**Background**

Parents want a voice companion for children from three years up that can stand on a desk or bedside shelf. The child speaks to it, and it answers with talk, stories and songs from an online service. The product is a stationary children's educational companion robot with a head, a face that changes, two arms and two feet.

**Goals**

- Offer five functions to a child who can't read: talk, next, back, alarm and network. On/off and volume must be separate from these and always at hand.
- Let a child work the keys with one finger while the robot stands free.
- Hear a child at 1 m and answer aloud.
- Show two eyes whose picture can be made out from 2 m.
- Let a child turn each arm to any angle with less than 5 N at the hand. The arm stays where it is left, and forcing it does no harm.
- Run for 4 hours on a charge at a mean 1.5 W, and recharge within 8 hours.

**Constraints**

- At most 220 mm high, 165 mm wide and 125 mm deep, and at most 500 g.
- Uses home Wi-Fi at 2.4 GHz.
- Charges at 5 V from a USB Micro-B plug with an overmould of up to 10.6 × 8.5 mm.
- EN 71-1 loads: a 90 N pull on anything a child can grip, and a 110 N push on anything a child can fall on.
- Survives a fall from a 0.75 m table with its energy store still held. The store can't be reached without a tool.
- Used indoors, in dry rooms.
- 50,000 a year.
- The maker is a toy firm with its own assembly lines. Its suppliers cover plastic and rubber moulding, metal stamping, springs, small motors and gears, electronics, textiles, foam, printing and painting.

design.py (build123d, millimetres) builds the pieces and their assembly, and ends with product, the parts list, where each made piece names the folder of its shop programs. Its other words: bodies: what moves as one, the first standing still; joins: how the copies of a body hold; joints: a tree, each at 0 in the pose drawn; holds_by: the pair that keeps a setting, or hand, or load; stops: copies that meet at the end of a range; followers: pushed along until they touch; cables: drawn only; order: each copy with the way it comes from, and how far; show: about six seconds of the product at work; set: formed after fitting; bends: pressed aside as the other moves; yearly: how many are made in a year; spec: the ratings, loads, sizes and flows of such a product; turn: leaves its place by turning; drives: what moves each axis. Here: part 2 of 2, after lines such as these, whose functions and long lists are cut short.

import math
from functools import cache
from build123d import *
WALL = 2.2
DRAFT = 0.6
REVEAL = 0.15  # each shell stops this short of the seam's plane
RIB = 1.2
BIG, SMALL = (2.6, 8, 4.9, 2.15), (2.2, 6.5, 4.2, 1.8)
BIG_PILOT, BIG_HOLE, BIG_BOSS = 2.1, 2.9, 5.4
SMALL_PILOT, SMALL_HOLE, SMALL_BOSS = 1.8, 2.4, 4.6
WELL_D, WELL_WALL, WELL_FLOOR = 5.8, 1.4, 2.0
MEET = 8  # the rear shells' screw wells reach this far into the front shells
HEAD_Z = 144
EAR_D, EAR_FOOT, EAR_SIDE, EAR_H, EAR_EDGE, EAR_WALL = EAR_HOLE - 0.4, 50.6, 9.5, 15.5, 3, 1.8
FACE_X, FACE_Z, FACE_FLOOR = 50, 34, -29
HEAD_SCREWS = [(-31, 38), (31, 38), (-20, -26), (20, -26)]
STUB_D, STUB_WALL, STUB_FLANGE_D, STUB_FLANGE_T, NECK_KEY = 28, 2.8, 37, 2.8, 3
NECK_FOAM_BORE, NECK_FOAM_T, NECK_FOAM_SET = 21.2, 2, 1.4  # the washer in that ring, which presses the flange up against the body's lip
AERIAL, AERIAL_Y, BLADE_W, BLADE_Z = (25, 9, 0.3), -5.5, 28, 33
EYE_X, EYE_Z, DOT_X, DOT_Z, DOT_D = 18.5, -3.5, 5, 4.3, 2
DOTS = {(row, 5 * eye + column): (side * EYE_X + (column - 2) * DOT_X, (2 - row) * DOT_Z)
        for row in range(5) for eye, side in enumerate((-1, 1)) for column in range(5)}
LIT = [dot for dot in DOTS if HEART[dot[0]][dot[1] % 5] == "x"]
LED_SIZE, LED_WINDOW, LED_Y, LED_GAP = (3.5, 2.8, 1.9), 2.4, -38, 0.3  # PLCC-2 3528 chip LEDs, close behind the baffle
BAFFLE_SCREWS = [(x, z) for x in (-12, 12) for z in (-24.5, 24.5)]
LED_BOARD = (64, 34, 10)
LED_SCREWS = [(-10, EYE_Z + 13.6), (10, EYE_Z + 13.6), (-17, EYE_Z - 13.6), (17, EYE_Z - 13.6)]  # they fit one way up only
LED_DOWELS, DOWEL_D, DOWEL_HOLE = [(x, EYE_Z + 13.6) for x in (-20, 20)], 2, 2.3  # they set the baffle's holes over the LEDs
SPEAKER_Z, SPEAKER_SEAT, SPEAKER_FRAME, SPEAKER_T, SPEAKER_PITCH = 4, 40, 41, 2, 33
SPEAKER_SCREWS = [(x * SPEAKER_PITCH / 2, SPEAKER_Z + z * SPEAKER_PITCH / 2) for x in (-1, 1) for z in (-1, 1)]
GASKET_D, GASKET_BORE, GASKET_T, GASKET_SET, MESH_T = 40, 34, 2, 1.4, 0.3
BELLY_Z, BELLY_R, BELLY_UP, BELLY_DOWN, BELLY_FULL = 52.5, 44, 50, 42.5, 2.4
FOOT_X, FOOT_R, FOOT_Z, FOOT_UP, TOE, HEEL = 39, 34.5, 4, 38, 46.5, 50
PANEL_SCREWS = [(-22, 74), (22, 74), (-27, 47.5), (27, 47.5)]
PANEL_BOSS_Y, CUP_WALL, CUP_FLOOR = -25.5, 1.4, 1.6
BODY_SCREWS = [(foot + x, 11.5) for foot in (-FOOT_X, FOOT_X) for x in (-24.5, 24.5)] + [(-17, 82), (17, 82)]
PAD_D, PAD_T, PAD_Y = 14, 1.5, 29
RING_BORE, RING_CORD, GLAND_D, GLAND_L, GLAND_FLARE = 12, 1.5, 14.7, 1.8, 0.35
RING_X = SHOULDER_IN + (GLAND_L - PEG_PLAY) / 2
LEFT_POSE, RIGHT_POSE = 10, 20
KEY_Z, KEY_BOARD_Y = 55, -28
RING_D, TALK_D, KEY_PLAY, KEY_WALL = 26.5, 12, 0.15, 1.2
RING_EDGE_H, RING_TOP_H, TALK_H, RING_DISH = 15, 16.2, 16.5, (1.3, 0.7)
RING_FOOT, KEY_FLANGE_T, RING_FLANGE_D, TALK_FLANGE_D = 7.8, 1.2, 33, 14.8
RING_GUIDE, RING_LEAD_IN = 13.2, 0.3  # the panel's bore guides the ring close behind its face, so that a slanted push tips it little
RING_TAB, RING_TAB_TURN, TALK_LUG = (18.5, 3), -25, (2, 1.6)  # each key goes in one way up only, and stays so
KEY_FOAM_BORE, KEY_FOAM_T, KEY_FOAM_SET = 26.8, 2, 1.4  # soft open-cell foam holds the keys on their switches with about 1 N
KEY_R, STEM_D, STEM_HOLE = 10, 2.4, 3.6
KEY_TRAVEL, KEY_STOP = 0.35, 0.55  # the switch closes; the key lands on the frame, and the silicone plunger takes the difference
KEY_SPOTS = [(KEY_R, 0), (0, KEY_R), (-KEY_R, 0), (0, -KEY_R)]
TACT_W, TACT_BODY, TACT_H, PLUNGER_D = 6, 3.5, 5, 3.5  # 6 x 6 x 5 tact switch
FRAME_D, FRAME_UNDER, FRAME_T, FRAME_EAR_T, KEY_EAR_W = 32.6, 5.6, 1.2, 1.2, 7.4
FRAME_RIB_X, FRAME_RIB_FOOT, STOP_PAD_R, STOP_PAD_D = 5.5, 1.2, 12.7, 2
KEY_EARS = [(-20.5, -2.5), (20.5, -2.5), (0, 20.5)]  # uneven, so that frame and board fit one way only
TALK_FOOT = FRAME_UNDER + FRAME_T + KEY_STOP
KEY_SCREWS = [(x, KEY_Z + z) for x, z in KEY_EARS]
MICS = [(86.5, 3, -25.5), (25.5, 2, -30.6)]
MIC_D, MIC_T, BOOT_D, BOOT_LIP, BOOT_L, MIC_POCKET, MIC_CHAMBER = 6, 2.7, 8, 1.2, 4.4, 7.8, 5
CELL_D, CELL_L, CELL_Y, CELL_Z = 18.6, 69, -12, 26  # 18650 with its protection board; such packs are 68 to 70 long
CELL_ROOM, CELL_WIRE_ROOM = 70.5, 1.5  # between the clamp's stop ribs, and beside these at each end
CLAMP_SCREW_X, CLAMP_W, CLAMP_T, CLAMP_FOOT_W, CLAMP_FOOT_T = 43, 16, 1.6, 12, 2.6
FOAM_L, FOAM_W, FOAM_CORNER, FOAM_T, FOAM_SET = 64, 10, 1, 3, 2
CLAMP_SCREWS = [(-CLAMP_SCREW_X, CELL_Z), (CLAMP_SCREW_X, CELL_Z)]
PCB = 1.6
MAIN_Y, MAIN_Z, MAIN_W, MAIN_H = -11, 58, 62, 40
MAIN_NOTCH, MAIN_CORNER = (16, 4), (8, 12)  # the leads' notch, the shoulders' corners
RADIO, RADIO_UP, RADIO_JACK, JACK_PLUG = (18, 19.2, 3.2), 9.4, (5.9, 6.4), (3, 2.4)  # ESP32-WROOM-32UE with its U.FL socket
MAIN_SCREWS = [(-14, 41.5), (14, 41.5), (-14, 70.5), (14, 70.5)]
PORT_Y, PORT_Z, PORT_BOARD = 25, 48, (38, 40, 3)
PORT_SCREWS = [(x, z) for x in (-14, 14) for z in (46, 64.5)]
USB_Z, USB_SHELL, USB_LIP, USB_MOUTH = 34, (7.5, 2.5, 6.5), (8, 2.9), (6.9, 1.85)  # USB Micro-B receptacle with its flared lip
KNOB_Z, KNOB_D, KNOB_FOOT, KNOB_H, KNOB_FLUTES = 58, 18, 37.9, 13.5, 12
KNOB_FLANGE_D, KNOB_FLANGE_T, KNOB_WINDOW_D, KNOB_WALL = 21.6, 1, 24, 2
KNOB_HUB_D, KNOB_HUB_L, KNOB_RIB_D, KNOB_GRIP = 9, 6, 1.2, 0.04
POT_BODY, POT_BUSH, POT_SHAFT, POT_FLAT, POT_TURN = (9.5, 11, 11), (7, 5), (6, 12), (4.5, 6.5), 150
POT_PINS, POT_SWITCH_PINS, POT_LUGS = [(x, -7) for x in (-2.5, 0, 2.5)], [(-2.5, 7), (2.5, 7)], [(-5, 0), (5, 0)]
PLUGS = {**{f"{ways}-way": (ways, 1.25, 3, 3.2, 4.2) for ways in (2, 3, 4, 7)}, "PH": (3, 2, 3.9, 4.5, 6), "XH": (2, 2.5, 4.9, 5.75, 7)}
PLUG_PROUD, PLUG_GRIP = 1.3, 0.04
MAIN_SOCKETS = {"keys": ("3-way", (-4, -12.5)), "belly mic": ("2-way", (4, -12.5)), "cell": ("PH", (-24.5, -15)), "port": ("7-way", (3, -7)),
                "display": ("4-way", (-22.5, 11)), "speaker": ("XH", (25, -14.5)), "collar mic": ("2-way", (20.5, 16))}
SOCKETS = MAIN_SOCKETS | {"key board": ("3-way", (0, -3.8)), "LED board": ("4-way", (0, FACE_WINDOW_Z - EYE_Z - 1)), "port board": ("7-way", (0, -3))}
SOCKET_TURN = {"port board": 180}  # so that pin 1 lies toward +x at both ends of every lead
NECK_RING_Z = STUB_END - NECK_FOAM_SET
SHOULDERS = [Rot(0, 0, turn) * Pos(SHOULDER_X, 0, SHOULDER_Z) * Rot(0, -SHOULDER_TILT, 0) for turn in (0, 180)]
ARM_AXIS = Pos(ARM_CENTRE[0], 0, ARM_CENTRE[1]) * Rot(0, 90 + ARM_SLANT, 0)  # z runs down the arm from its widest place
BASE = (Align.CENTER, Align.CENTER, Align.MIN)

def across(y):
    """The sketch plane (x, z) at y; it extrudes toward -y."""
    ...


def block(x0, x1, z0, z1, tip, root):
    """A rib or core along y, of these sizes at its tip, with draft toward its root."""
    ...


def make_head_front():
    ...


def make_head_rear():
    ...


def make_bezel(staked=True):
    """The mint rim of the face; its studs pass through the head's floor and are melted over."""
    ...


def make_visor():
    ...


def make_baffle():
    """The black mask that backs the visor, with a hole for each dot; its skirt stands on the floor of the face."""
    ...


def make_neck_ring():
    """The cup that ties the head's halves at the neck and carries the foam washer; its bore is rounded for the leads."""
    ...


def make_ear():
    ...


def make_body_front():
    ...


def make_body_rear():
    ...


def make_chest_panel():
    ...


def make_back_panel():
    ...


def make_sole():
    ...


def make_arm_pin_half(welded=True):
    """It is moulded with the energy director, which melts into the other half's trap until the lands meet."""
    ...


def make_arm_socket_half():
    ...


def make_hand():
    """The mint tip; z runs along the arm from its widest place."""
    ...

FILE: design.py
# ================================================================ keys, knob and small mouldings
def make_ring_key():
    """It rocks on its four plungers; the foam on its flange lets the far side rise."""
    outer, inner, flange_top, skirt = RING_D / 2, TALK_D / 2 + KEY_PLAY, RING_FOOT + KEY_FLANGE_T, TALK_FOOT + KEY_FLANGE_T
    dish = (inner + RING_DISH[0], RING_TOP_H - 0.1)
    with BuildPart() as ring:
        with BuildSketch(Plane.XZ) as profile:
            with BuildLine():
                Polyline((outer - 0.08, RING_EDGE_H), (outer, flange_top), (RING_FLANGE_D / 2, flange_top), (RING_FLANGE_D / 2, RING_FOOT),
                         (outer - KEY_WALL, RING_FOOT), (outer - KEY_WALL - 0.08, RING_EDGE_H - 1.3), (inner + KEY_WALL + 0.08, RING_TOP_H - 1.7),
                         (inner + KEY_WALL, skirt), (inner + 0.3, skirt), (inner, skirt + 0.3), (inner - 0.08, RING_TOP_H - RING_DISH[1]), dish)
                RadiusArc(dish, (outer - 0.08, RING_EDGE_H), BELLY_R)
            make_face()
            fillet([profile.vertices().sort_by_distance((r, h, 0))[0] for r, h in (dish, (outer, RING_EDGE_H))], 0.5)
        revolve(axis=Axis.Z)
        with BuildSketch(Plane.XY.offset(RING_FOOT).rotated((0, 0, RING_TAB_TURN))) as tab:
            with Locations((RING_TAB[0], 0)):
                Rectangle(4, RING_TAB[1], align=(Align.MAX, Align.CENTER))
            chamfer(tab.vertices().group_by(Axis.X)[-1], 0.5)
        extrude(amount=KEY_FLANGE_T)
        with BuildSketch(Plane.XZ):  # the notch for the talk key's lug
            half, top = TALK_LUG[0] / 2 + KEY_PLAY, skirt + TALK_LUG[1] + 0.4
            Polygon((-half - 0.3, skirt), (half + 0.3, skirt), (half, skirt + 0.3), (half - 0.03, top), (0.03 - half, top), (-half, skirt + 0.3), align=None)
        extrude(amount=-inner - KEY_WALL - 0.5, mode=Mode.SUBTRACT)
        with Locations([(x, y, TACT_H) for x, y in KEY_SPOTS]):
            Cone(STEM_D / 2 - 0.1, STEM_D / 2, RING_EDGE_H - 0.2 - TACT_H, align=BASE)
        chamfer([edge for face in ring.faces().group_by(Axis.Z)[0] for edge in face.edges()], 0.3)
    return ring.part


def make_talk_key():
    """It slides in the ring, which holds it on its plunger; its flange lands on the frame."""
    r, foot, flange = TALK_D / 2, TALK_FOOT, TALK_FLANGE_D / 2
    with BuildPart() as key:
        with BuildSketch(Plane.XZ) as profile:
            with BuildLine():
                Polyline((r - 0.1, TALK_H - 0.5), (r, foot + KEY_FLANGE_T), (flange, foot + KEY_FLANGE_T), (flange, foot), (r - KEY_WALL, foot),
                         (r - KEY_WALL - 0.1, TALK_H - 1.9), (STEM_D / 2 + 0.15, TALK_H - 1.7), (STEM_D / 2, TACT_H + 0.3), (STEM_D / 2 - 0.3, TACT_H),
                         (0, TACT_H), (0, TALK_H))
                TangentArc((0, TALK_H), (r - 0.1, TALK_H - 0.5), tangent=(1, 0))
            make_face()
            fillet(profile.vertices().sort_by_distance((r, TALK_H, 0))[0], 0.5)
        revolve(axis=Axis.Z)
        with BuildSketch(Plane.XZ.offset(0.5 - r)) as lug:
            with Locations((0, foot + KEY_FLANGE_T)):
                Rectangle(*TALK_LUG, align=(Align.CENTER, Align.MIN))
            chamfer(lug.vertices().group_by(Axis.Y)[-1], 0.3)
        extrude(amount=-KEY_WALL - 0.4)
    return key.part


def key_outline(d):
    """A disc with the three ears that the key frame and the key board share."""
    with BuildSketch() as outline:
        Circle(d / 2)
        for ear in KEY_EARS:
            SlotCenterPoint(Vector(ear) / 2, ear, KEY_EAR_W)
        fillet([corner for corner in outline.vertices() if abs(math.hypot(corner.X, corner.Y) - d / 2) < 0.01], 1)
        with Locations(KEY_EARS):
            Circle(BIG_HOLE / 2, mode=Mode.SUBTRACT)
    return outline.sketch


def make_key_frame():
    """The ribbed bridge over the switches: the talk key lands on its plate and the ring on four pads, and it takes the push to the screws."""
    top, inside = FRAME_UNDER + FRAME_T, FRAME_D / 2 - KEY_WALL
    with BuildPart() as frame:
        Cone(FRAME_D / 2 - 0.05, FRAME_D / 2 - 0.15, top, align=BASE)
        extrude(key_outline(FRAME_D), amount=FRAME_EAR_T)
        Cone(inside, inside - 0.1, FRAME_UNDER, align=BASE, mode=Mode.SUBTRACT)
        length = 2 * math.sqrt((inside + 0.5) ** 2 - FRAME_RIB_X ** 2)
        with BuildSketch(Plane.XY.offset(FRAME_UNDER)):
            with PolarLocations(FRAME_RIB_X, 4):
                Rectangle(RIB, length)
        extrude(amount=FRAME_RIB_FOOT - FRAME_UNDER, taper=DRAFT)
        with Locations((0, 0, top)):
            with PolarLocations(STOP_PAD_R, 4, 45):
                Cylinder(STOP_PAD_D / 2, RING_FOOT - KEY_STOP - top, align=BASE)
            with Locations(KEY_SPOTS + [(0, 0)]):
                CounterSinkHole(STEM_HOLE / 2, STEM_HOLE / 2 + 0.4, FRAME_T, 90)
    return frame.part


def d_shaft(more=0):
    """The section of the potentiometer's flatted shaft, grown by so much a side."""
    with BuildSketch() as section:
        Circle(POT_SHAFT[0] / 2 + more)
        with Locations((0, POT_FLAT[0] - POT_SHAFT[0] / 2 + more)):
            Rectangle(10, 10, align=(Align.CENTER, Align.MIN), mode=Mode.SUBTRACT)
    return section.sketch


def make_knob():
    """The flat drives it, three crush ribs take up the play, and the flange behind the back panel keeps it on."""
    r, hub_r = KNOB_D / 2, KNOB_HUB_D / 2
    seat = PORT_Y + POT_BODY[2] + POT_SHAFT[1] - KNOB_FOOT
    hub, ceiling = seat - KNOB_HUB_L, KNOB_H - KNOB_WALL - 0.7
    with BuildPart() as knob:
        with BuildSketch(Plane.XZ) as profile:
            with BuildLine():
                Polyline((r - 0.3, KNOB_H - 1), (r, KNOB_FLANGE_T), (KNOB_FLANGE_D / 2, KNOB_FLANGE_T), (KNOB_FLANGE_D / 2, 0), (r - KNOB_WALL, 0),
                         (r - KNOB_WALL - 0.3, ceiling), (hub_r + 0.2, ceiling), (hub_r, hub), (0, hub), (0, KNOB_H))
                TangentArc((0, KNOB_H), (r - 0.3, KNOB_H - 1), tangent=(1, 0))
            make_face()
            fillet(profile.vertices().sort_by_distance((r, KNOB_H, 0))[0], 1.2)
        revolve(axis=Axis.Z)
        with Locations((0, 0, 3)):
            with PolarLocations(r + 1.6, KNOB_FLUTES):
                Cone(2.15, 2.6, KNOB_H, align=BASE, mode=Mode.SUBTRACT)
        with BuildSketch(Plane.XY.offset(hub)):
            add(d_shaft(0.08))
            with PolarLocations((POT_SHAFT[0] + KNOB_RIB_D) / 2 - KNOB_GRIP, 2, 210, 240):
                Circle(KNOB_RIB_D / 2, mode=Mode.SUBTRACT)
            with Locations((0, POT_FLAT[0] - (POT_SHAFT[0] - KNOB_RIB_D) / 2 - KNOB_GRIP)):
                Circle(KNOB_RIB_D / 2, mode=Mode.SUBTRACT)
        extrude(amount=KNOB_HUB_L, mode=Mode.SUBTRACT)
    return knob.part


def clamp_sides():
    """The cut that opens the clamp's sides over the cell; the cell's wires leave through it."""
    length = CELL_ROOM / 2 + CELL_WIRE_ROOM + 0.05
    return block(-length, length, -CLAMP_W, CLAMP_W, -CELL_D / 2 + 1.8, 1)


def make_cell_clamp():
    """A trough over the cell; y = 0 is the face of its feet, and the cell lies along x."""
    length, half, roof = CELL_ROOM / 2 + CELL_WIRE_ROOM, CLAMP_W / 2, CELL_D / 2 + FOAM_SET
    with BuildPart() as clamp:
        add(block(-length - CLAMP_T, length + CLAMP_T, -half, half, -roof - CLAMP_T, 0))
        with BuildSketch(across(0)):
            SlotCenterToCenter(2 * CLAMP_SCREW_X, CLAMP_FOOT_W)
            with Locations((-CLAMP_SCREW_X, 0), (CLAMP_SCREW_X, 0)):
                Circle(BIG_HOLE / 2, mode=Mode.SUBTRACT)
        extrude(amount=CLAMP_FOOT_T)
        with BuildPart():  # gussets from the end walls to the feet
            with BuildSketch(Plane.XY):
                Polygon((-CLAMP_SCREW_X - 2, -CLAMP_FOOT_T), (-length - 1, -roof), (length + 1, -roof), (CLAMP_SCREW_X + 2, -CLAMP_FOOT_T), align=None)
            extrude(amount=half, both=True)
            webs = [block(-50, 50, z - RIB / 2, z + RIB / 2, -roof, 0) for z in (RIB - CLAMP_FOOT_W / 2, CLAMP_FOOT_W / 2 - RIB)]
            add(Compound(webs), mode=Mode.INTERSECT)
        add(block(-length, length, CLAMP_T - half, half - CLAMP_T, -roof, 1), mode=Mode.SUBTRACT)
        add(clamp_sides(), mode=Mode.SUBTRACT)
        with BuildPart():  # a stop rib at each end, with a lead-in; the wires lie beside it however the cell is turned
            with BuildSketch(Plane.XY):
                stop = CELL_ROOM / 2
                Polygon((stop, -roof - 0.5), (length + 0.5, -roof - 0.5), (length + 0.5, -0.2), (length, -0.2), (stop + 0.1, -3), align=None)
                mirror(about=Plane.YZ)
            extrude(amount=half, both=True)
            add(block(-50, 50, -RIB / 2, RIB / 2, 0, -roof - 1), mode=Mode.INTERSECT)
    return clamp.part


def make_mic_boot():
    with BuildPart() as boot:
        Cylinder(BOOT_D / 2, BOOT_L, align=BASE)
        chamfer(boot.faces().sort_by(Axis.Z)[0].edges(), 0.4)
        with Locations((0, 0, BOOT_LIP)):
            Cylinder(MIC_D / 2 - 0.16, BOOT_L, align=BASE, mode=Mode.SUBTRACT)
        Hole(MIC_CHAMBER / 2 - 0.5)
    return boot.part


def washer(d, bore, thickness):
    with BuildPart() as ring:
        with BuildSketch():
            Circle(d / 2)
            Circle(bore / 2, mode=Mode.SUBTRACT)
        extrude(amount=thickness)
    return ring.part


def make_speaker_gasket():
    return washer(GASKET_D, GASKET_BORE, GASKET_T)


def make_neck_foam():
    return washer(STUB_D, NECK_FOAM_BORE, NECK_FOAM_T)


def make_key_foam():
    return washer(RING_FLANGE_D, KEY_FOAM_BORE, KEY_FOAM_T)


def make_speaker_mesh():
    with BuildPart() as mesh:
        with BuildSketch():
            Circle(GASKET_D / 2)
        extrude(amount=MESH_T)
    return mesh.part


def make_cell_foam():
    with BuildPart() as foam:
        with BuildSketch():
            RectangleRounded(FOAM_L, FOAM_W, FOAM_CORNER)
        extrude(amount=FOAM_T)
    return foam.part


# ================================================================ boards: x and y on the board, the parts on top
def plane(y, z, toward):
    """A board's or unit's place: its z looks along y (toward is 1 or -1) and its y is up."""
    return Location(Plane((0, y, z), x_dir=(-toward, 0, 0), z_dir=(0, toward, 0)))


MAIN_AT = plane(MAIN_Y, MAIN_Z, 1)
KEY_AT = plane(KEY_BOARD_Y + PCB, KEY_Z, -1)
LED_AT = plane(LED_Y + PCB, HEAD_Z + EYE_Z, -1)
PORT_AT = plane(PORT_Y - PCB, PORT_Z, 1)


def make_main_board():
    x, y = MAIN_W / 2, MAIN_H / 2
    half = [(MAIN_NOTCH[0] / 2, MAIN_NOTCH[1] - y), (MAIN_NOTCH[0] / 2, -y), (x, -y), (x, y - MAIN_CORNER[1]), (x - MAIN_CORNER[0], y)]
    with BuildPart() as board:
        with BuildSketch() as outline:
            Polygon(half + [(-a, b) for a, b in reversed(half)], align=None)
            fillet(outline.vertices(), 1)
            with Locations([(a, z - MAIN_Z) for a, z in MAIN_SCREWS]):
                Circle(SMALL_HOLE / 2, mode=Mode.SUBTRACT)
        extrude(amount=PCB)
    return board.part


def make_key_board():
    with BuildPart() as board:
        extrude(key_outline(FRAME_D), amount=PCB)
    return board.part


def make_led_board():
    with BuildPart() as board:
        with BuildSketch():
            RectangleRounded(*LED_BOARD)
            for spots, d in ((LED_SCREWS, SMALL_HOLE), (LED_DOWELS, DOWEL_HOLE)):
                with Locations([(x, z - EYE_Z) for x, z in spots]):
                    Circle(d / 2, mode=Mode.SUBTRACT)
        extrude(amount=PCB)
    return board.part


def make_port_board():
    with BuildPart() as board:
        with BuildSketch():
            RectangleRounded(*PORT_BOARD)
            with Locations([(x, z - PORT_Z) for x, z in PORT_SCREWS]):
                Circle(SMALL_HOLE / 2, mode=Mode.SUBTRACT)
        extrude(amount=PCB)
    return board.part


# ================================================================ bought parts
def make_screw(d, length, head, high):
    with BuildPart() as screw:
        with BuildSketch(Plane.XZ):
            Polygon((0, -length), (0.1 * d, -length), (d / 2, 0.8 * d - length), (d / 2, 0),
                    (head / 2, 0), (head / 2, 0.58 * high), (head / 3, high), (0, high), align=None)
        revolve(axis=Axis.Z)
        with BuildSketch(Plane.XY.offset(high)):
            Rectangle(d, d / 4)
            Rectangle(d / 4, d)
        extrude(amount=-0.6 * high, mode=Mode.SUBTRACT)
    return screw.part


def make_speaker():
    """The frame's face is z = 0, the magnet on top."""
    with BuildPart() as speaker:
        with BuildSketch():
            RectangleRounded(SPEAKER_FRAME, SPEAKER_FRAME, 4)
            with GridLocations(SPEAKER_PITCH, SPEAKER_PITCH, 2, 2):
                Circle(BIG_HOLE / 2, mode=Mode.SUBTRACT)
        extrude(amount=SPEAKER_T)
        with BuildSketch(Plane.XZ):
            Polygon((0, SPEAKER_T), (18.5, SPEAKER_T), (17.5, 5), (11, 9), (11, 10), (12, 10), (12, 16), (11, 17), (0, 17), align=None)
        revolve(axis=Axis.Z)
        with BuildSketch(Plane.XZ):
            Polygon((0, 0), (GASKET_BORE / 2, 0), (6, 6), (3, 4.6), (0, 4.2), align=None)
        revolve(axis=Axis.Z, mode=Mode.SUBTRACT)
        with Locations((0, -16, 5)):
            Box(10, 5, 3, align=BASE)  # solder tags
    return speaker.part


def make_cell():
    with BuildPart() as cell:
        Cylinder(CELL_D / 2, CELL_L)
        fillet(cell.edges().filter_by(GeomType.CIRCLE), 0.8)
    return cell.part


def make_microphone():
    with BuildPart() as capsule:
        Cylinder(MIC_D / 2, MIC_T, align=BASE)
        chamfer(capsule.faces().sort_by(Axis.Z)[0].edges(), 0.2)
    return capsule.part


def make_pad():
    with BuildPart() as pad:
        Cone(0.42 * PAD_D, PAD_D / 2, PAD_T, align=(Align.CENTER, Align.CENTER, Align.MAX))
    return pad.part


def make_led():
    with BuildPart() as led:
        Box(*LED_SIZE, align=BASE)
        with BuildSketch(Plane.XY.offset(LED_SIZE[2])):
            Circle(LED_WINDOW / 2)
        extrude(amount=-0.05, mode=Mode.SUBTRACT)
    return led.part


def make_radio():
    """The module's own board, its screen, and the aerial's socket in one corner."""
    wide, long, high = RADIO
    with BuildPart() as radio:
        Box(wide, long, 0.8, align=BASE)
        with BuildSketch(Plane.XY.offset(0.8)):
            Rectangle(wide - 2.2, long - 2)
            with Locations(RADIO_JACK):
                Rectangle(5, 5, mode=Mode.SUBTRACT)
        extrude(amount=high - 0.8)
        with Locations((*RADIO_JACK, 0.8)):
            Cylinder(1, 1.25, align=BASE)
    return radio.part


def make_aerial_plug():
    """The U.FL plug; its lead leaves along y."""
    with BuildPart() as plug:
        Cylinder(JACK_PLUG[0] / 2, JACK_PLUG[1] - 0.3, align=BASE)
        with Locations((0, 0, 0.5)):
            Box(1.8, 4, 1.6, align=(Align.CENTER, Align.MIN, Align.MIN))
        Cylinder(1 - PLUG_GRIP / 2, 0.95, align=BASE, mode=Mode.SUBTRACT)
    return plug.part


def make_aerial():
    """Its sticky side is z = 0; the lead is soldered to its middle."""
    with BuildPart() as aerial:
        with BuildSketch():
            RectangleRounded(*AERIAL[:2], 1)
        extrude(amount=-AERIAL[2])
        Box(4, 2, 1.6, align=(Align.CENTER, Align.CENTER, Align.MAX))
    return aerial.part


def make_o_ring():
    with BuildPart() as ring:
        Torus((RING_BORE + RING_CORD) / 2, RING_CORD / 2)
    return ring.part


def make_switch():
    with BuildPart() as switch:
        Box(TACT_W, TACT_W, TACT_BODY, align=BASE)
        with GridLocations(TACT_W + 1.5, 4.5, 2, 2):
            Box(1.5, 0.7, 0.3, align=BASE)
        with Locations((0, 0, TACT_BODY - 1.5 - KEY_TRAVEL)):
            Cylinder(PLUNGER_D / 2 + 0.03, TACT_BODY, align=BASE, mode=Mode.SUBTRACT)
    return switch.part


def make_plunger():
    with BuildPart() as plunger:
        with Locations((0, 0, TACT_BODY - 1.5)):
            Cylinder(PLUNGER_D / 2, TACT_H - TACT_BODY + 1.5, align=BASE)
    return plunger.part


def make_pot():
    """It stands on the board at z = 0."""
    top = POT_BODY[2]
    with BuildPart() as pot:
        Box(*POT_BODY, align=BASE)
        with Locations((0, 0, top)):
            Cylinder(POT_BUSH[0] / 2, POT_BUSH[1], align=BASE)
        for pins, high in ((POT_PINS, top - 3), (POT_SWITCH_PINS, 3)):
            with Locations(pins):
                Box(0.8, 0.3, high, align=BASE)
            with Locations([(x, y - math.copysign(1, y), high - 0.3) for x, y in pins]):
                Box(0.8, 2, 0.3, align=BASE)
        with Locations(POT_LUGS):
            Box(0.5, 1.1, top, align=BASE)
        with Locations((0, 0, top - 3)):
            Cylinder(POT_SHAFT[0] / 2 + 0.03, POT_SHAFT[1], align=BASE, mode=Mode.SUBTRACT)
    return pot.part


def make_pot_shaft():
    with BuildPart() as shaft:
        with Locations((0, 0, -3)):
            Cylinder(POT_SHAFT[0] / 2, POT_SHAFT[1] - POT_FLAT[1] + 3, align=BASE)
        extrude(d_shaft(), amount=POT_SHAFT[1])
    return shaft.part


def make_usb_socket():
    with BuildPart() as socket:
        Box(*USB_SHELL, align=BASE)
        fillet(socket.edges().filter_by(Axis.Z), 0.6)
        with BuildSketch(Plane.XY.offset(USB_SHELL[2])):
            RectangleRounded(*USB_LIP, 0.8)
        extrude(amount=-0.5)
        with BuildSketch(Plane.XY.offset(USB_SHELL[2])):
            Trapezoid(*USB_MOUTH, 70)
            with Locations((0, -0.3)):
                Rectangle(5, 0.6, mode=Mode.SUBTRACT)
        extrude(amount=-3.5, mode=Mode.SUBTRACT)
    return socket.part


def plug_size(kind):
    ways, pitch, more, depth, high = PLUGS[kind]
    return (ways - 1) * pitch + more, depth, high


def make_socket(kind):
    length, depth, high = plug_size(kind)
    with BuildPart() as socket:
        Box(length, depth, high, align=BASE)
        with BuildSketch(Plane.XY.offset(1)):
            Rectangle(length - 1, depth - 1)
            with Locations((0, depth / 2)):
                Rectangle(1.2, depth)  # keyway
        extrude(amount=high, mode=Mode.SUBTRACT)
    return socket.part


def make_plug(kind):
    length, depth, high = plug_size(kind)
    with BuildPart() as plug:
        with BuildSketch(Plane.XY.offset(1)):
            Rectangle(length - 1 + PLUG_GRIP, depth - 1 + PLUG_GRIP)
            with Locations((0, depth / 4)):
                Rectangle(1.1, depth / 2)  # key
        extrude(amount=high - 1)
        with Locations((0, 0, high)):
            Box(length - 0.2, depth - 0.6, PLUG_PROUD, align=BASE)
    return plug.part


# ================================================================ places
HEAD_AT, TURNED = Pos(0, 0, HEAD_Z), Rot(0, 0, 180)
ARMS = [SHOULDERS[0] * Rot(-LEFT_POSE, 0, 0), SHOULDERS[1] * Rot(RIGHT_POSE, 0, 0)]
KEYS_AT = plane(KEY_BOARD_Y, KEY_Z, -1)
SWITCHES = [KEYS_AT] + [KEYS_AT * Pos(x, y, 0) * Rot(0, 0, 90 if x else 0) for x, y in KEY_SPOTS]
POT_AT = plane(PORT_Y, KNOB_Z, 1)
RADIO_AT = MAIN_AT * Pos(0, RADIO_UP, PCB)
JACK_AT = RADIO_AT * Pos(*RADIO_JACK, 1.1)
AERIAL_AT = HEAD_AT * Pos(0, -REVEAL - 0.3, BLADE_Z) * Rot(DRAFT, 0, 0) * Pos(0, AERIAL_Y, 0)
SPEAKER_AT = plane(SPEAKER_SEAT - GASKET_SET, HEAD_Z + SPEAKER_Z, -1)
MIC_AT = [plane(floor + BOOT_LIP, z, 1) for z, _, floor in MICS]
SOCKET_AT = {name: MAIN_AT * Pos(x, y, PCB) for name, (_, (x, y)) in MAIN_SOCKETS.items()}
SOCKET_AT |= {name: board * Pos(SOCKETS[name][1]) * Rot(0, 180, SOCKET_TURN.get(name, 0))
              for name, board in (("key board", KEY_AT), ("LED board", LED_AT), ("port board", PORT_AT))}
PLUGGED = {kind: [name for name in SOCKETS if SOCKETS[name][0] == kind] for kind in PLUGS}


def screwed(spots, y, toward, lift=0):
    """Places of screws whose heads bear at y and look toward +y (1) or -y (-1)."""
    return [Pos(x, 0, 0) * plane(y, z + lift, toward) for x, z in spots]


BIG_SCREWS = {"head": screwed(HEAD_SCREWS, WELL_FLOOR - MEET, 1, HEAD_Z),
              "baffle": screwed(BAFFLE_SCREWS, FACE_FLOOR + WALL, 1, HEAD_Z),
              "speaker": screwed(SPEAKER_SCREWS, SPEAKER_SEAT - GASKET_SET - SPEAKER_T, -1, HEAD_Z),
              "body": screwed(BODY_SCREWS, WELL_FLOOR - MEET, 1),
              "keys": screwed(KEY_SCREWS, KEY_BOARD_Y + PCB, 1),
              "clamp": screwed(CLAMP_SCREWS, CELL_Y + CLAMP_FOOT_T, 1)}
SMALL_SCREWS = {"LED board": screwed(LED_SCREWS, LED_Y, -1, HEAD_Z),
                "chest": screwed(PANEL_SCREWS, PANEL_BOSS_Y + CUP_FLOOR, 1),
                "back": screwed(PANEL_SCREWS, -PANEL_BOSS_Y - CUP_FLOOR, -1),
                "main board": screwed(MAIN_SCREWS, MAIN_Y + PCB, 1),
                "port board": screwed(PORT_SCREWS, PORT_Y - PCB, -1)}

if __name__ == "__main__":
    ear, sole, hand, boot = make_ear(), make_sole(), make_hand(), make_mic_boot()
    pin_half, socket_half, o_ring = make_arm_pin_half(), make_arm_socket_half(), make_o_ring()
    big, small, pad, mic = make_screw(*BIG), make_screw(*SMALL), make_pad(), make_microphone()
    switch, plunger, led = make_switch(), make_plunger(), make_led()
    socket, plug = {kind: make_socket(kind) for kind in PLUGS}, {kind: make_plug(kind) for kind in PLUGS}
    assembly = Compound(children=[
        Location() * make_body_front(),  # Body front-1
        TURNED * make_body_rear(),  # Body rear-1
        Location() * make_chest_panel(),  # Chest panel-1
        TURNED * make_back_panel(),  # Back panel-1
        *[Pos(x, 0, 0) * sole for x in (FOOT_X, -FOOT_X)],  # Sole
        *[Pos(x, y, PAD_T) * pad for x in (FOOT_X, -FOOT_X) for y in (-PAD_Y, PAD_Y)],  # Pad
        HEAD_AT * make_head_front(),  # Head front-1
        HEAD_AT * TURNED * make_head_rear(),  # Head rear-1
        Pos(0, 0, NECK_RING_Z) * make_neck_ring(),  # Neck ring-1
        Pos(0, 0, NECK_RING_Z) * make_neck_foam(),  # Neck foam-1
        AERIAL_AT * make_aerial(),  # Aerial-1
        HEAD_AT * make_bezel(),  # Bezel-1
        HEAD_AT * make_visor(),  # Visor-1
        HEAD_AT * make_baffle(),  # LED baffle-1
        LED_AT * make_led_board(),  # LED board-1
        *[LED_AT * Pos(*DOTS[dot], PCB) * led for dot in LIT],  # Heart LED
        *[LED_AT * Pos(*DOTS[dot], PCB) * led for dot in DOTS if dot not in LIT],  # Corner LED
        *[HEAD_AT * Pos(side * EAR_FOOT, 0, 0) * Rot(0, side * 90, 0) * ear for side in (1, -1)],  # Ear
        plane(SPEAKER_SEAT + MESH_T, HEAD_Z + SPEAKER_Z, -1) * make_speaker_mesh(),  # Speaker mesh-1
        plane(SPEAKER_SEAT, HEAD_Z + SPEAKER_Z, -1) * make_speaker_gasket(),  # Speaker gasket-1
        SPEAKER_AT * make_speaker(),  # Speaker-1
        *[arm * pin_half for arm in ARMS],  # Arm pin half
        *[arm * socket_half for arm in ARMS],  # Arm socket half
        *[arm * ARM_AXIS * hand for arm in ARMS],  # Hand
        *[arm * Pos(RING_X, 0, 0) * Rot(0, 90, 0) * o_ring for arm in ARMS],  # O-ring
        KEYS_AT * make_ring_key(),  # Ring key-1
        KEYS_AT * Pos(0, 0, RING_FOOT + KEY_FLANGE_T) * make_key_foam(),  # Key foam-1
        KEYS_AT * make_talk_key(),  # Talk key-1
        KEYS_AT * make_key_frame(),  # Key frame-1
        KEY_AT * make_key_board(),  # Key board-1
        *[place * switch for place in SWITCHES],  # Tact switch
        *[place * plunger for place in SWITCHES],  # Switch plunger
        *[place * Pos(0, 0, -BOOT_LIP) * boot for place in MIC_AT],  # Microphone boot
        *[place * mic for place in MIC_AT],  # Microphone
        MAIN_AT * make_main_board(),  # Main board-1
        RADIO_AT * make_radio(),  # Radio module-1
        JACK_AT * make_aerial_plug(),  # Aerial plug-1
        Pos(0, CELL_Y, CELL_Z) * Rot(0, 90, 0) * make_cell(),  # Cell-1
        plane(CELL_Y + CELL_D / 2 + FOAM_SET, CELL_Z, -1) * make_cell_foam(),  # Cell foam-1
        Pos(0, CELL_Y, CELL_Z) * TURNED * make_cell_clamp(),  # Cell clamp-1
        PORT_AT * make_port_board(),  # Port board-1
        plane(PORT_Y, USB_Z, 1) * make_usb_socket(),  # USB socket-1
        POT_AT * make_pot(),  # Potentiometer-1
        POT_AT * Pos(0, 0, POT_BODY[2]) * make_pot_shaft(),  # Potentiometer shaft-1
        plane(KNOB_FOOT, KNOB_Z, 1) * make_knob(),  # Knob-1
        *[SOCKET_AT[name] * socket["2-way"] for name in PLUGGED["2-way"]],  # Socket 2-way
        *[SOCKET_AT[name] * socket["3-way"] for name in PLUGGED["3-way"]],  # Socket 3-way
        *[SOCKET_AT[name] * socket["4-way"] for name in PLUGGED["4-way"]],  # Socket 4-way
        *[SOCKET_AT[name] * socket["7-way"] for name in PLUGGED["7-way"]],  # Socket 7-way
        *[SOCKET_AT[name] * socket["PH"] for name in PLUGGED["PH"]],  # Socket PH
        *[SOCKET_AT[name] * socket["XH"] for name in PLUGGED["XH"]],  # Socket XH
        *[SOCKET_AT[name] * plug["2-way"] for name in PLUGGED["2-way"]],  # Plug 2-way
        *[SOCKET_AT[name] * plug["3-way"] for name in PLUGGED["3-way"]],  # Plug 3-way
        *[SOCKET_AT[name] * plug["4-way"] for name in PLUGGED["4-way"]],  # Plug 4-way
        *[SOCKET_AT[name] * plug["7-way"] for name in PLUGGED["7-way"]],  # Plug 7-way
        *[SOCKET_AT[name] * plug["PH"] for name in PLUGGED["PH"]],  # Plug PH
        *[SOCKET_AT[name] * plug["XH"] for name in PLUGGED["XH"]],  # Plug XH
        *[place * big for places in BIG_SCREWS.values() for place in places],  # Screw
        *[place * small for places in SMALL_SCREWS.values() for place in places],  # Small screw
    ])


# ================================================================ leads
def plug_top(name):
    """Where the wires leave a plug."""
    return (SOCKET_AT[name] * Pos(0, 0, plug_size(SOCKETS[name][0])[2] + PLUG_PROUD)).position


def wire(corners, d, colour):
    """One wire through these corners, each rounded to more than three diameters."""
    way = [(corners[0], corners[1] - corners[0])]
    for before, corner, after in zip(corners, corners[1:], corners[2:]):
        a, b = (corner - before).normalized(), (after - corner).normalized()
        half = math.radians(a.get_angle(b)) / 2
        radius = max(3.3 * d, min(8, 0.45 * min((corner - before).length, (after - corner).length) / math.tan(half)))
        lead_in = radius * math.tan(half)
        way += [(corner - a * lead_in, a), (corner + (b - a).normalized() * radius * (1 / math.cos(half) - 1), a + b), (corner + b * lead_in, b)]
    way.append((corners[-1], corners[-1] - corners[-2]))
    return {"d": d, "finish": f"{colour} plastic", "through": [["frame", [round(v, 2) for v in at], [round(v, 3) for v in along.normalized()]] for at, along in way]}


def lead(start, corners, socket, colours, d=0.8, upright=()):
    """Wires side by side from start to a plug on the main board; at the points numbered in upright they lie one behind the other."""
    end, pitch = plug_top(socket), PLUGS[SOCKETS[socket][0]][1]
    points = [Vector(start), *map(Vector, corners), end + Vector(0, 7, 0), end]
    places = [k - (len(colours) - 1) / 2 for k in range(len(colours))]
    return [wire([p + (Vector(0, place * 0.8 * pitch, 0) if i in upright else Vector(place * pitch, 0, 0)) for i, p in enumerate(points)], d, colour)
            for place, colour in zip(places, colours)]

def leads():
    key, led, port = plug_top("key board"), plug_top("LED board"), plug_top("port board")
    collar, low = [(place * Pos(0, 0, MIC_T)).position for place in MIC_AT]
    tags = (SPEAKER_AT * Pos(0, -16, 8)).position
    feed, jack = (AERIAL_AT * Pos(0, 0, -1.6)).position, (JACK_AT * Pos(0, 4, 1.3)).position
    notch = MAIN_Z - MAIN_H / 2 + MAIN_NOTCH[1] / 2
    cell_end = Vector(CELL_L / 2, CELL_Y - 5, CELL_Z + 3)
    loop = [port - Vector(0, 3, 0), (0, 14.9, 22), (0, 9, 22), (-3, 9, 62), (-3, 3.1, 62)]  # slack to open the body
    under = lambda socket: (plug_top(socket).X, plug_top(socket).Y + 7, notch)
    return [*lead(key, [key + Vector(0, 5, 0), (plug_top("keys").X, key.Y + 5, notch), under("keys")], "keys", ["black", "yellow", "red"]),
            *lead(low, [low + Vector(0, 3.3, 0), (plug_top("belly mic").X, low.Y + 3.3, notch), under("belly mic")], "belly mic", ["black", "red"]),
            *lead(collar, [collar + Vector(0, 3.5, 0), (0, -13, 81), (-1, -4, 80), (-9, 0, 69), (-20.5, -3, 55), (-20.5, 3.5, 55)], "collar mic", ["black", "red"]),
            *lead(led, [led + Vector(0, 16, 0), (4, 0, 120), (4, 0, 80), (14, 10, 73), (22.5, 10, 61), (22.5, 3.1, 61)], "display", ["black", "white", "yellow", "red"]),
            *lead(tags, [tags - Vector(0, 12, 0), (-3, 6, 118), (-3, 6, 80), (-25, 12, 56)], "speaker", ["red", "black"], 1.0),
            *lead(port, loop, "port", ["green", "white", "yellow", "black", "black", "red", "red"]),
            wire([feed, feed - Vector(0, 0, 14), Vector(-20, -5, 140), Vector(-5, -4, 112), Vector(-5, -4, 86), jack + Vector(0, 0, 3), jack], 1.13, "grey"),
            *lead(cell_end, [cell_end + Vector(3.6, 0, 0), cell_end + Vector(3, 1, 7.5), (34, -8, 37.5), (27, 4.9, 35)], "cell", ["white", "black", "red"], 1.0, range(3))]


# ================================================================ the product
def copies(name, count):
    return [f"{name}-{k + 1}" for k in range(count)]


def screws(use):
    """The copies of the screws that do one job."""
    name, table = ("Screw", BIG_SCREWS) if use in BIG_SCREWS else ("Small screw", SMALL_SCREWS)
    uses = [key for key, places in table.items() for _ in places]
    return [f"{name}-{k + 1}" for k, key in enumerate(uses) if key == use]


def mate(half, name):
    """The copy of the "Socket" or "Plug" of that name."""
    kind = SOCKETS[name][0]
    return f"{half} {kind}-{PLUGGED[kind].index(name) + 1}"


def put(names, way=None, travel=20):
    step = {"put": [names] if isinstance(names, str) else names}
    return step | {"from": list(way), "travel": travel} if way else step


def moulded(folder, finish, material="ABS"):
    return {"folder": folder, "material": material, "finish": finish}


def direction(place, local):
    return [round(v, 4) for v in (place * Pos(local)).position - place.position]


def arm_steps(k):
    arm, n = ARMS[k], k + 1
    return {"group": f"arm {n}", "steps": [put(f"Arm pin half-{n}"), put(f"Arm socket half-{n}", direction(arm, (0, 1, 0))),
                                          put(f"Hand-{n}", direction(arm * ARM_AXIS, (0, 0, 1))), {"put": [f"O-ring-{n}"], "in_place": "opened"}]}


WHITE, GLOSS, MINT, BLACK = "#e6e8f0 plastic", "#f0f0f6 plastic", "#72d2c0 plastic", "#08080a plastic"
FRONT, BEHIND, BELOW, ABOVE = (0, -1, 0), (0, 1, 0), (0, 0, -1), (0, 0, 1)
SIDES = ["left", "right"]
LEDS = copies("Heart LED", len(LIT)) + copies("Corner LED", len(DOTS) - len(LIT))
RING_KEYS = ["next", "network", "back", "alarm"]
SWITCH_NAMES = ["message", *RING_KEYS]
ROCK = round(math.degrees(math.asin(KEY_STOP / (STOP_PAD_R / math.sqrt(2) + STOP_PAD_D / 2))), 1)
PULL, SQUEEZE = 90, 110  # N: EN 71-1's pull on what a child can grip, and its push on what a child can fall on
TACT = "tact switch 6 x 6 x 5 SMD with silicone plunger, 1.6 N at most, 12 V 50 mA"
POT = "potentiometer 9 mm, upright for a board, 10k with rotary switch 12 V 1 A, 6 mm D shaft"
SERIES = {"PH": "JST PH 2.0 {}, 3-way, 2 A", "XH": "JST XH 2.5 {}, 2-way, 3 A"}

product = {
    "name": "Children's voice companion robot",
    "yearly": 50000,
    "pieces": {
        "Body front": moulded("body_front", WHITE), "Body rear": moulded("body_rear", WHITE),
        "Chest panel": moulded("chest_panel", MINT), "Back panel": moulded("back_panel", MINT),
        "Sole": moulded("sole", WHITE),
        "Head front": moulded("head_front", WHITE), "Head rear": moulded("head_rear", WHITE),
        "Neck ring": moulded("neck_ring", WHITE),
        "Bezel": moulded("bezel", MINT) | {"set": True}, "Ear": moulded("ear", MINT),
        "Visor": moulded("visor", "#20202a clear", "PC"), "LED baffle": moulded("baffle", BLACK),
        "Arm pin half": moulded("arm_pin_half", GLOSS) | {"set": True}, "Arm socket half": moulded("arm_socket_half", GLOSS),
        "Hand": moulded("hand", MINT),
        # Both keys are pad-printed in black: speech bubble; arrows right and left, radio waves above, bell below
        "Ring key": moulded("ring_key", WHITE), "Talk key": moulded("talk_key", MINT), "Key frame": moulded("key_frame", WHITE),
        "Knob": moulded("knob", MINT),
        "Cell clamp": moulded("cell_clamp", "dark grey plastic", "PC-ABS V0"),
        "Microphone boot": moulded("mic_boot", "black rubber", "silicone"),
        "Speaker mesh": {"folder": "speaker_mesh", "material": "fabric", "finish": "black fabric"},
        **{name: {"folder": name.lower().replace(" ", "_"), "material": "foam", "finish": "black foam"}
           for name in ("Speaker gasket", "Cell foam", "Neck foam", "Key foam")},
        **{name: {"folder": name.lower().replace(" ", "_"), "material": "FR4", "finish": "green"} for name in ("Main board", "Key board", "Port board")},
        "LED board": {"folder": "led_board", "material": "FR4", "finish": "black"},
        **{name: {"bought": "blue chip LED PLCC-2 3528, 120 degrees, 3 V 30 mA", "finish": finish, "material": "PA6", "grams": 0.03}
           for name, finish in (("Heart LED", "#5c8cff plastic"), ("Corner LED", BLACK))},
        "Radio module": {"bought": "Wi-Fi module ESP32-WROOM-32UE with U.FL socket, 3.3 V 0.4 A", "finish": "steel", "grams": 2.5},
        "Aerial": {"bought": "self-adhesive 2.4 GHz film aerial 25 x 9 on 120 mm of 1.13 coaxial lead", "finish": "black plastic", "grams": 0.5},
        "Aerial plug": {"bought": "U.FL plug, crimped on the aerial's lead", "finish": "brass", "material": "brass", "grams": 0.05},
        "Speaker": {"bought": "loudspeaker 40 mm, square frame, 4 ohm 3 W", "finish": "black plastic", "material": "steel", "grams": 32},
        "Microphone": {"bought": "electret microphone 6 x 2.7 mm, 2 V 0.5 mA", "finish": "aluminium", "material": "aluminium", "grams": 0.3},
        "Cell": {"bought": "lithium-ion pack 18650, 3.7 V 2000 mAh, with protection board and NTC thermistor", "finish": "#1560d0 plastic", "grams": 46},
        "Tact switch": {"bought": TACT, "finish": "steel", "grams": 0.2},
        "Switch plunger": {"bought": TACT, "finish": "black rubber", "material": "silicone", "grams": 0.05},
        "Potentiometer": {"bought": POT, "finish": "green plastic", "grams": 4},
        "Potentiometer shaft": {"bought": POT, "finish": "aluminium", "grams": 1.5},
        "USB socket": {"bought": "USB Micro-B receptacle, vertical, 5 V 1.8 A", "finish": "steel", "grams": 0.4},
        **{f"{half} {kind}": {"bought": SERIES.get(kind, f"Molex PicoBlade 1.25 {{}}, {kind}, 1 A").format(half.lower()),
                              "finish": finish, "material": "PA6", "grams": round(0.05 * PLUGS[kind][0], 2)}
           for kind in PLUGS for half, finish in (("Socket", "#e8dfc4 plastic"), ("Plug", "white plastic"))},
        "O-ring": {"bought": f"ORING {RING_BORE}x{RING_CORD}"},
        "Pad": {"bought": f"FOOT {PAD_D}x{PAD_T}", "finish": "light grey rubber"},
        "Screw": {"bought": f"TAPPING {BIG[0]}x{BIG[1]}"}, "Small screw": {"bought": f"TAPPING {SMALL[0]}x{SMALL[1]}"},
    },
    "bodies": {
        "frame": ["Body front-1"],
        **{f"{side} arm": [f"{name}-{k + 1}" for name in ("Arm pin half", "Arm socket half", "Hand")] for k, side in enumerate(SIDES)},
        "ring key": ["Ring key-1", "Key foam-1"],
        "talk key": ["Talk key-1"],
        **{f"{name} plunger": [f"Switch plunger-{k + 1}"] for k, name in enumerate(SWITCH_NAMES)},
        "knob": ["Knob-1", "Potentiometer shaft-1"],
    },
    "joins": [
        # Welded by ultrasound
        *[[f"Arm pin half-{n}", f"Arm socket half-{n}", "weld"] for n in (1, 2)],
        *[[f"Hand-{n}", f"Arm {half} half-{n}", "glue"] for n in (1, 2) for half in ("pin", "socket")],
        *[[f"Pad-{k + 1}", f"Sole-{k // 2 + 1}", "glue"] for k in range(4)],
        *[[f"Microphone-{n}", f"Microphone boot-{n}", "press"] for n in (1, 2)],
        *[[f"Microphone boot-{n}", "Body front-1", "press"] for n in (1, 2)],
        ["Cell foam-1", "Cell clamp-1", "glue"], ["Neck foam-1", "Neck ring-1", "glue"], ["Key foam-1", "Ring key-1", "glue"],
        ["Knob-1", "Potentiometer shaft-1", "press"],
        ["Aerial-1", "Head front-1", "glue"], ["Radio module-1", "Main board-1", "solder"], ["Aerial plug-1", "Radio module-1", "press"],
        ["Speaker mesh-1", "Head rear-1", "glue"], ["Speaker gasket-1", "Speaker mesh-1", "glue"],
        *[[name, "Key board-1", "solder"] for name in copies("Tact switch", 5) + [mate("Socket", "key board")]],
        *[[name, "Port board-1", "solder"] for name in ("USB socket-1", "Potentiometer-1", mate("Socket", "port board"))],
        *[[name, "LED board-1", "solder"] for name in LEDS + [mate("Socket", "LED board")]],
        ["Bezel-1", "Head front-1", "stake"],
        *[[mate("Socket", name), "Main board-1", "solder"] for name in MAIN_SOCKETS],
        # The plugs hold by their friction locks and pull out by hand
        *[[mate("Plug", name), mate("Socket", name), "press"] for name in SOCKET_AT],
    ],
    "joints": [
        # The arms turn all round: no lead enters them, and what is forced slips on the O-ring.
        *[{"name": f"{side} shoulder", "type": "hinge", "on": "frame", "moves": f"{side} arm", "at": list(SHOULDERS[k].position),
           "axis": direction(SHOULDERS[k], (2 * k - 1, 0, 0)), "holds_by": [f"O-ring-{k + 1}", f"Arm pin half-{k + 1}"]} for k, side in enumerate(SIDES)],
        # A finger presses the keys and the switches' own domes return them
        # The ring rocks on its plungers about the waist of the panel's bore, until it lands on two pads
        {"name": "ring", "type": "ball", "on": "frame", "moves": "ring key", "at": [0, KEY_BOARD_Y - RING_GUIDE, KEY_Z], "axis": BEHIND,
         "range": {"tilt": [-ROCK, ROCK], "lean": [-ROCK, ROCK], "turn": [-0.8, 0.8]}, "holds_by": "hand"},
        {"name": "talk", "type": "slide", "on": "ring key", "moves": "talk key", "at": list(KEYS_AT.position), "axis": BEHIND,
         "range": [0, KEY_STOP], "holds_by": "hand"},
        *[{"name": name, "type": "slide", "on": "frame", "moves": f"{name} plunger", "at": list(SWITCHES[k].position), "axis": BEHIND,
           "range": [0, KEY_STOP + 0.1]} for k, name in enumerate(SWITCH_NAMES)],
        # The potentiometer's own stops end the range, and its switch opens at the anticlockwise end.
        {"name": "volume", "type": "hinge", "on": "frame", "moves": "knob", "at": list(POT_AT.position), "axis": BEHIND, "range": [-POT_TURN, POT_TURN],
         "holds_by": ["Potentiometer-1", "Potentiometer shaft-1"]},
    ],
    "drives": [],  # no axis has a motor: the arms are posed by hand
    "stops": [{"joint": "talk", "at": KEY_STOP, "between": ["Talk key-1", "Key frame-1"]}, {"joint": "talk", "at": 0, "between": ["Talk key-1", "Ring key-1"]}],
    "bends": [["Key foam-1", "Chest panel-1"]],
    "followers": [{"joint": name, "between": [f"Switch plunger-{k + 1}", "Ring key-1" if k else "Talk key-1"], "toward": -1} for k, name in enumerate(SWITCH_NAMES)],
    # Rail USB, 5 V, 0.9 A mean and 1.5 A at full volume: from the socket and its 1.5 A fuse, on two wires each way of the 7-way lead, to the main board.
    #   It feeds the robot through a 2 A diode, and the 0.5 A charger sees only the cell, so a charge ends while the robot is in use.
    # Rail cell, 3.0 to 4.2 V, 1.7 A peak: by the 2 A plug (third wire: thermistor), a 2 A fuse and a 4 A MOSFET that opens on USB; it stays on the main board.
    # Rail switched, 2.6 to 4.7 V, 1.7 A peak: through a second 4 A MOSFET with a soft start, to the amplifier and the boost converter.
    #   The knob's switch carries only that MOSFET's gate current, 0.04 mA, by the 7-way lead; off, it cuts everything but the charger.
    # Rail 5 V, 0.5 A peak: from the boost converter to both 3.3 V rails and, by the 4-way lead through the neck, to the eyes' driver (0.14 A).
    # Rail 3.3 V, 0.45 A of 2: from a step-down converter to the Wi-Fi module, the codec's logic and the keys.
    # Rail 3.3 V quiet, 30 mA: from a regulator of its own to the codec's analogue side and the microphones' bias.
    # Speaker: the codec's 24-bit output, its analogue volume stage and a class-D amplifier, 0.85 A peak, by the XH lead through the neck.
    # Microphones: the codec's two inputs with gain control, a twisted 2-way lead each; the two may change places. Aerial: coaxial lead through the neck.
    # Keys: a resistor ladder on one analogue input, 3-way lead. Volume: an analogue input, and charging lamp: the charger's status pin, 7-way lead.
    # The wires are crimped into their plugs, and soldered to the speaker and microphones before these go in.
    "cables": leads(),
    "order": [
        {"group": "display", "steps": [put("LED board-1"), put(LEDS, FRONT), put(mate("Socket", "LED board"), BEHIND)]},
        {"group": "neck", "steps": [put("Neck ring-1"), put("Neck foam-1", ABOVE)]},
        {"group": "back of head", "steps": [put("Head rear-1"),
                                            *[put(name, FRONT, 60) for name in ("Speaker mesh-1", "Speaker gasket-1", "Speaker-1", screws("speaker"))]]},
        {"group": "head", "steps": [put("Head front-1"), *[put(name, FRONT, 30) for name in ("@display", screws("LED board"), "LED baffle-1")],
                                    put(screws("baffle"), BEHIND, 40), put("Visor-1", FRONT, 30), put("Bezel-1", FRONT, 30),
                                    put(mate("Plug", "LED board"), BEHIND, 40), {"put": ["Aerial-1"], "path": [[0, 0, -5], [0, 30, 0]]},
                                    put(copies("Ear", 2), BEHIND, 30), put("@back of head", BEHIND), put(screws("head"), BEHIND, 70), put("@neck", BELOW)]},
        arm_steps(0), arm_steps(1),
        {"group": "key unit", "steps": [put("Key board-1"), *[put([f"Tact switch-{n}", f"Switch plunger-{n}"], FRONT) for n in range(1, 6)],
                                        put(mate("Socket", "key board"), BEHIND)]},
        {"group": "main unit", "steps": [put("Main board-1"), put("Radio module-1", BEHIND), put([mate("Socket", name) for name in MAIN_SOCKETS], BEHIND)]},
        {"group": "port unit", "steps": [put("Port board-1"), put("USB socket-1", BEHIND), put(mate("Socket", "port board"), FRONT),
                                         put(["Potentiometer-1", "Potentiometer shaft-1"], BEHIND), put("Knob-1", BEHIND)]},
        {"group": "ring", "steps": [put("Ring key-1"), put("Key foam-1", FRONT)]},
        {"group": "clamp", "steps": [put("Cell clamp-1"), put("Cell foam-1", FRONT)]},
        *[{"group": f"microphone {n}", "steps": [put(f"Microphone boot-{n}"), put(f"Microphone-{n}", BEHIND)]} for n in (1, 2)],
        {"group": "back", "steps": [put("Body rear-1"), put("Back panel-1", BEHIND, 50), put(screws("back"), FRONT, 40), put("@port unit", FRONT, 60),
                                    put(screws("port board"), FRONT, 50), put(mate("Plug", "port board"), FRONT, 40)]},
        put("Body front-1"), put("Chest panel-1", FRONT, 50), put(screws("chest"), BEHIND, 40),
        put("@ring", BEHIND, 50), put("Talk key-1", BEHIND, 50), put("Key frame-1", BEHIND, 50), put("@key unit", BEHIND, 50), put(screws("keys"), BEHIND, 40),
        put(mate("Plug", "key board"), BEHIND, 40), put("@microphone 1", BEHIND, 40), put("@microphone 2", BEHIND, 40),
        put("Cell-1", BEHIND, 40), put("@clamp", BEHIND), put(screws("clamp"), BEHIND, 30),
        put("@main unit", BEHIND, 30), put(screws("main board"), BEHIND, 30),
        put(copies("Sole", 2), BEHIND, 50), put("@head", BEHIND, 40), put("@arm 1", BEHIND), put("@arm 2", BEHIND),
        put([mate("Plug", name) for name in MAIN_SOCKETS if name != "cell"] + ["Aerial plug-1"], BEHIND), put(mate("Plug", "cell"), BEHIND),
        put("@back", BEHIND, 60), put(screws("body"), BEHIND, 70), put(copies("Pad", 4), BELOW, 10),
    ],
    "show": [{"move": {"volume": 100}, "seconds": 0.7}, {"light": True, "seconds": 0.5},
             {"move": {"talk": KEY_STOP}, "seconds": 0.3}, {"move": {"talk": 0, "ring.tilt": ROCK}, "seconds": 0.3},
             {"move": {"ring.tilt": 0, "left shoulder": 95, "right shoulder": -70}, "seconds": 1.1},
             {"move": {"left shoulder": -60, "right shoulder": 140}, "seconds": 1.2},
             {"move": {"left shoulder": 150, "volume": -40}, "seconds": 1}, {"move": {"left shoulder": 0, "right shoulder": 0, "volume": 0}, "seconds": 1}],
    "spec": {"size": [147, 112, 200], "grams": 400, "volts": 3.7, "watts": 1.5, "run_hours": 4,
             "loads": [{"on": "Hand-1", "newtons": PULL, "way": direction(ARMS[0] * ARM_AXIS, (0, 0, 1))}, {"on": "Knob-1", "newtons": PULL, "way": BEHIND},
                       {"on": "Visor-1", "newtons": SQUEEZE, "way": BEHIND}, {"on": "Ear-1", "newtons": SQUEEZE, "way": [-1, 0, 0]},
                       {"on": "Head front-1", "newtons": SQUEEZE, "way": BELOW},
                       {"on": "Hand-2", "newtons": PULL, "way": direction(ARMS[1] * ARM_AXIS, (-1, 0, 0))},
                       {"on": "Key frame-1", "newtons": SQUEEZE, "way": BEHIND}]},
}
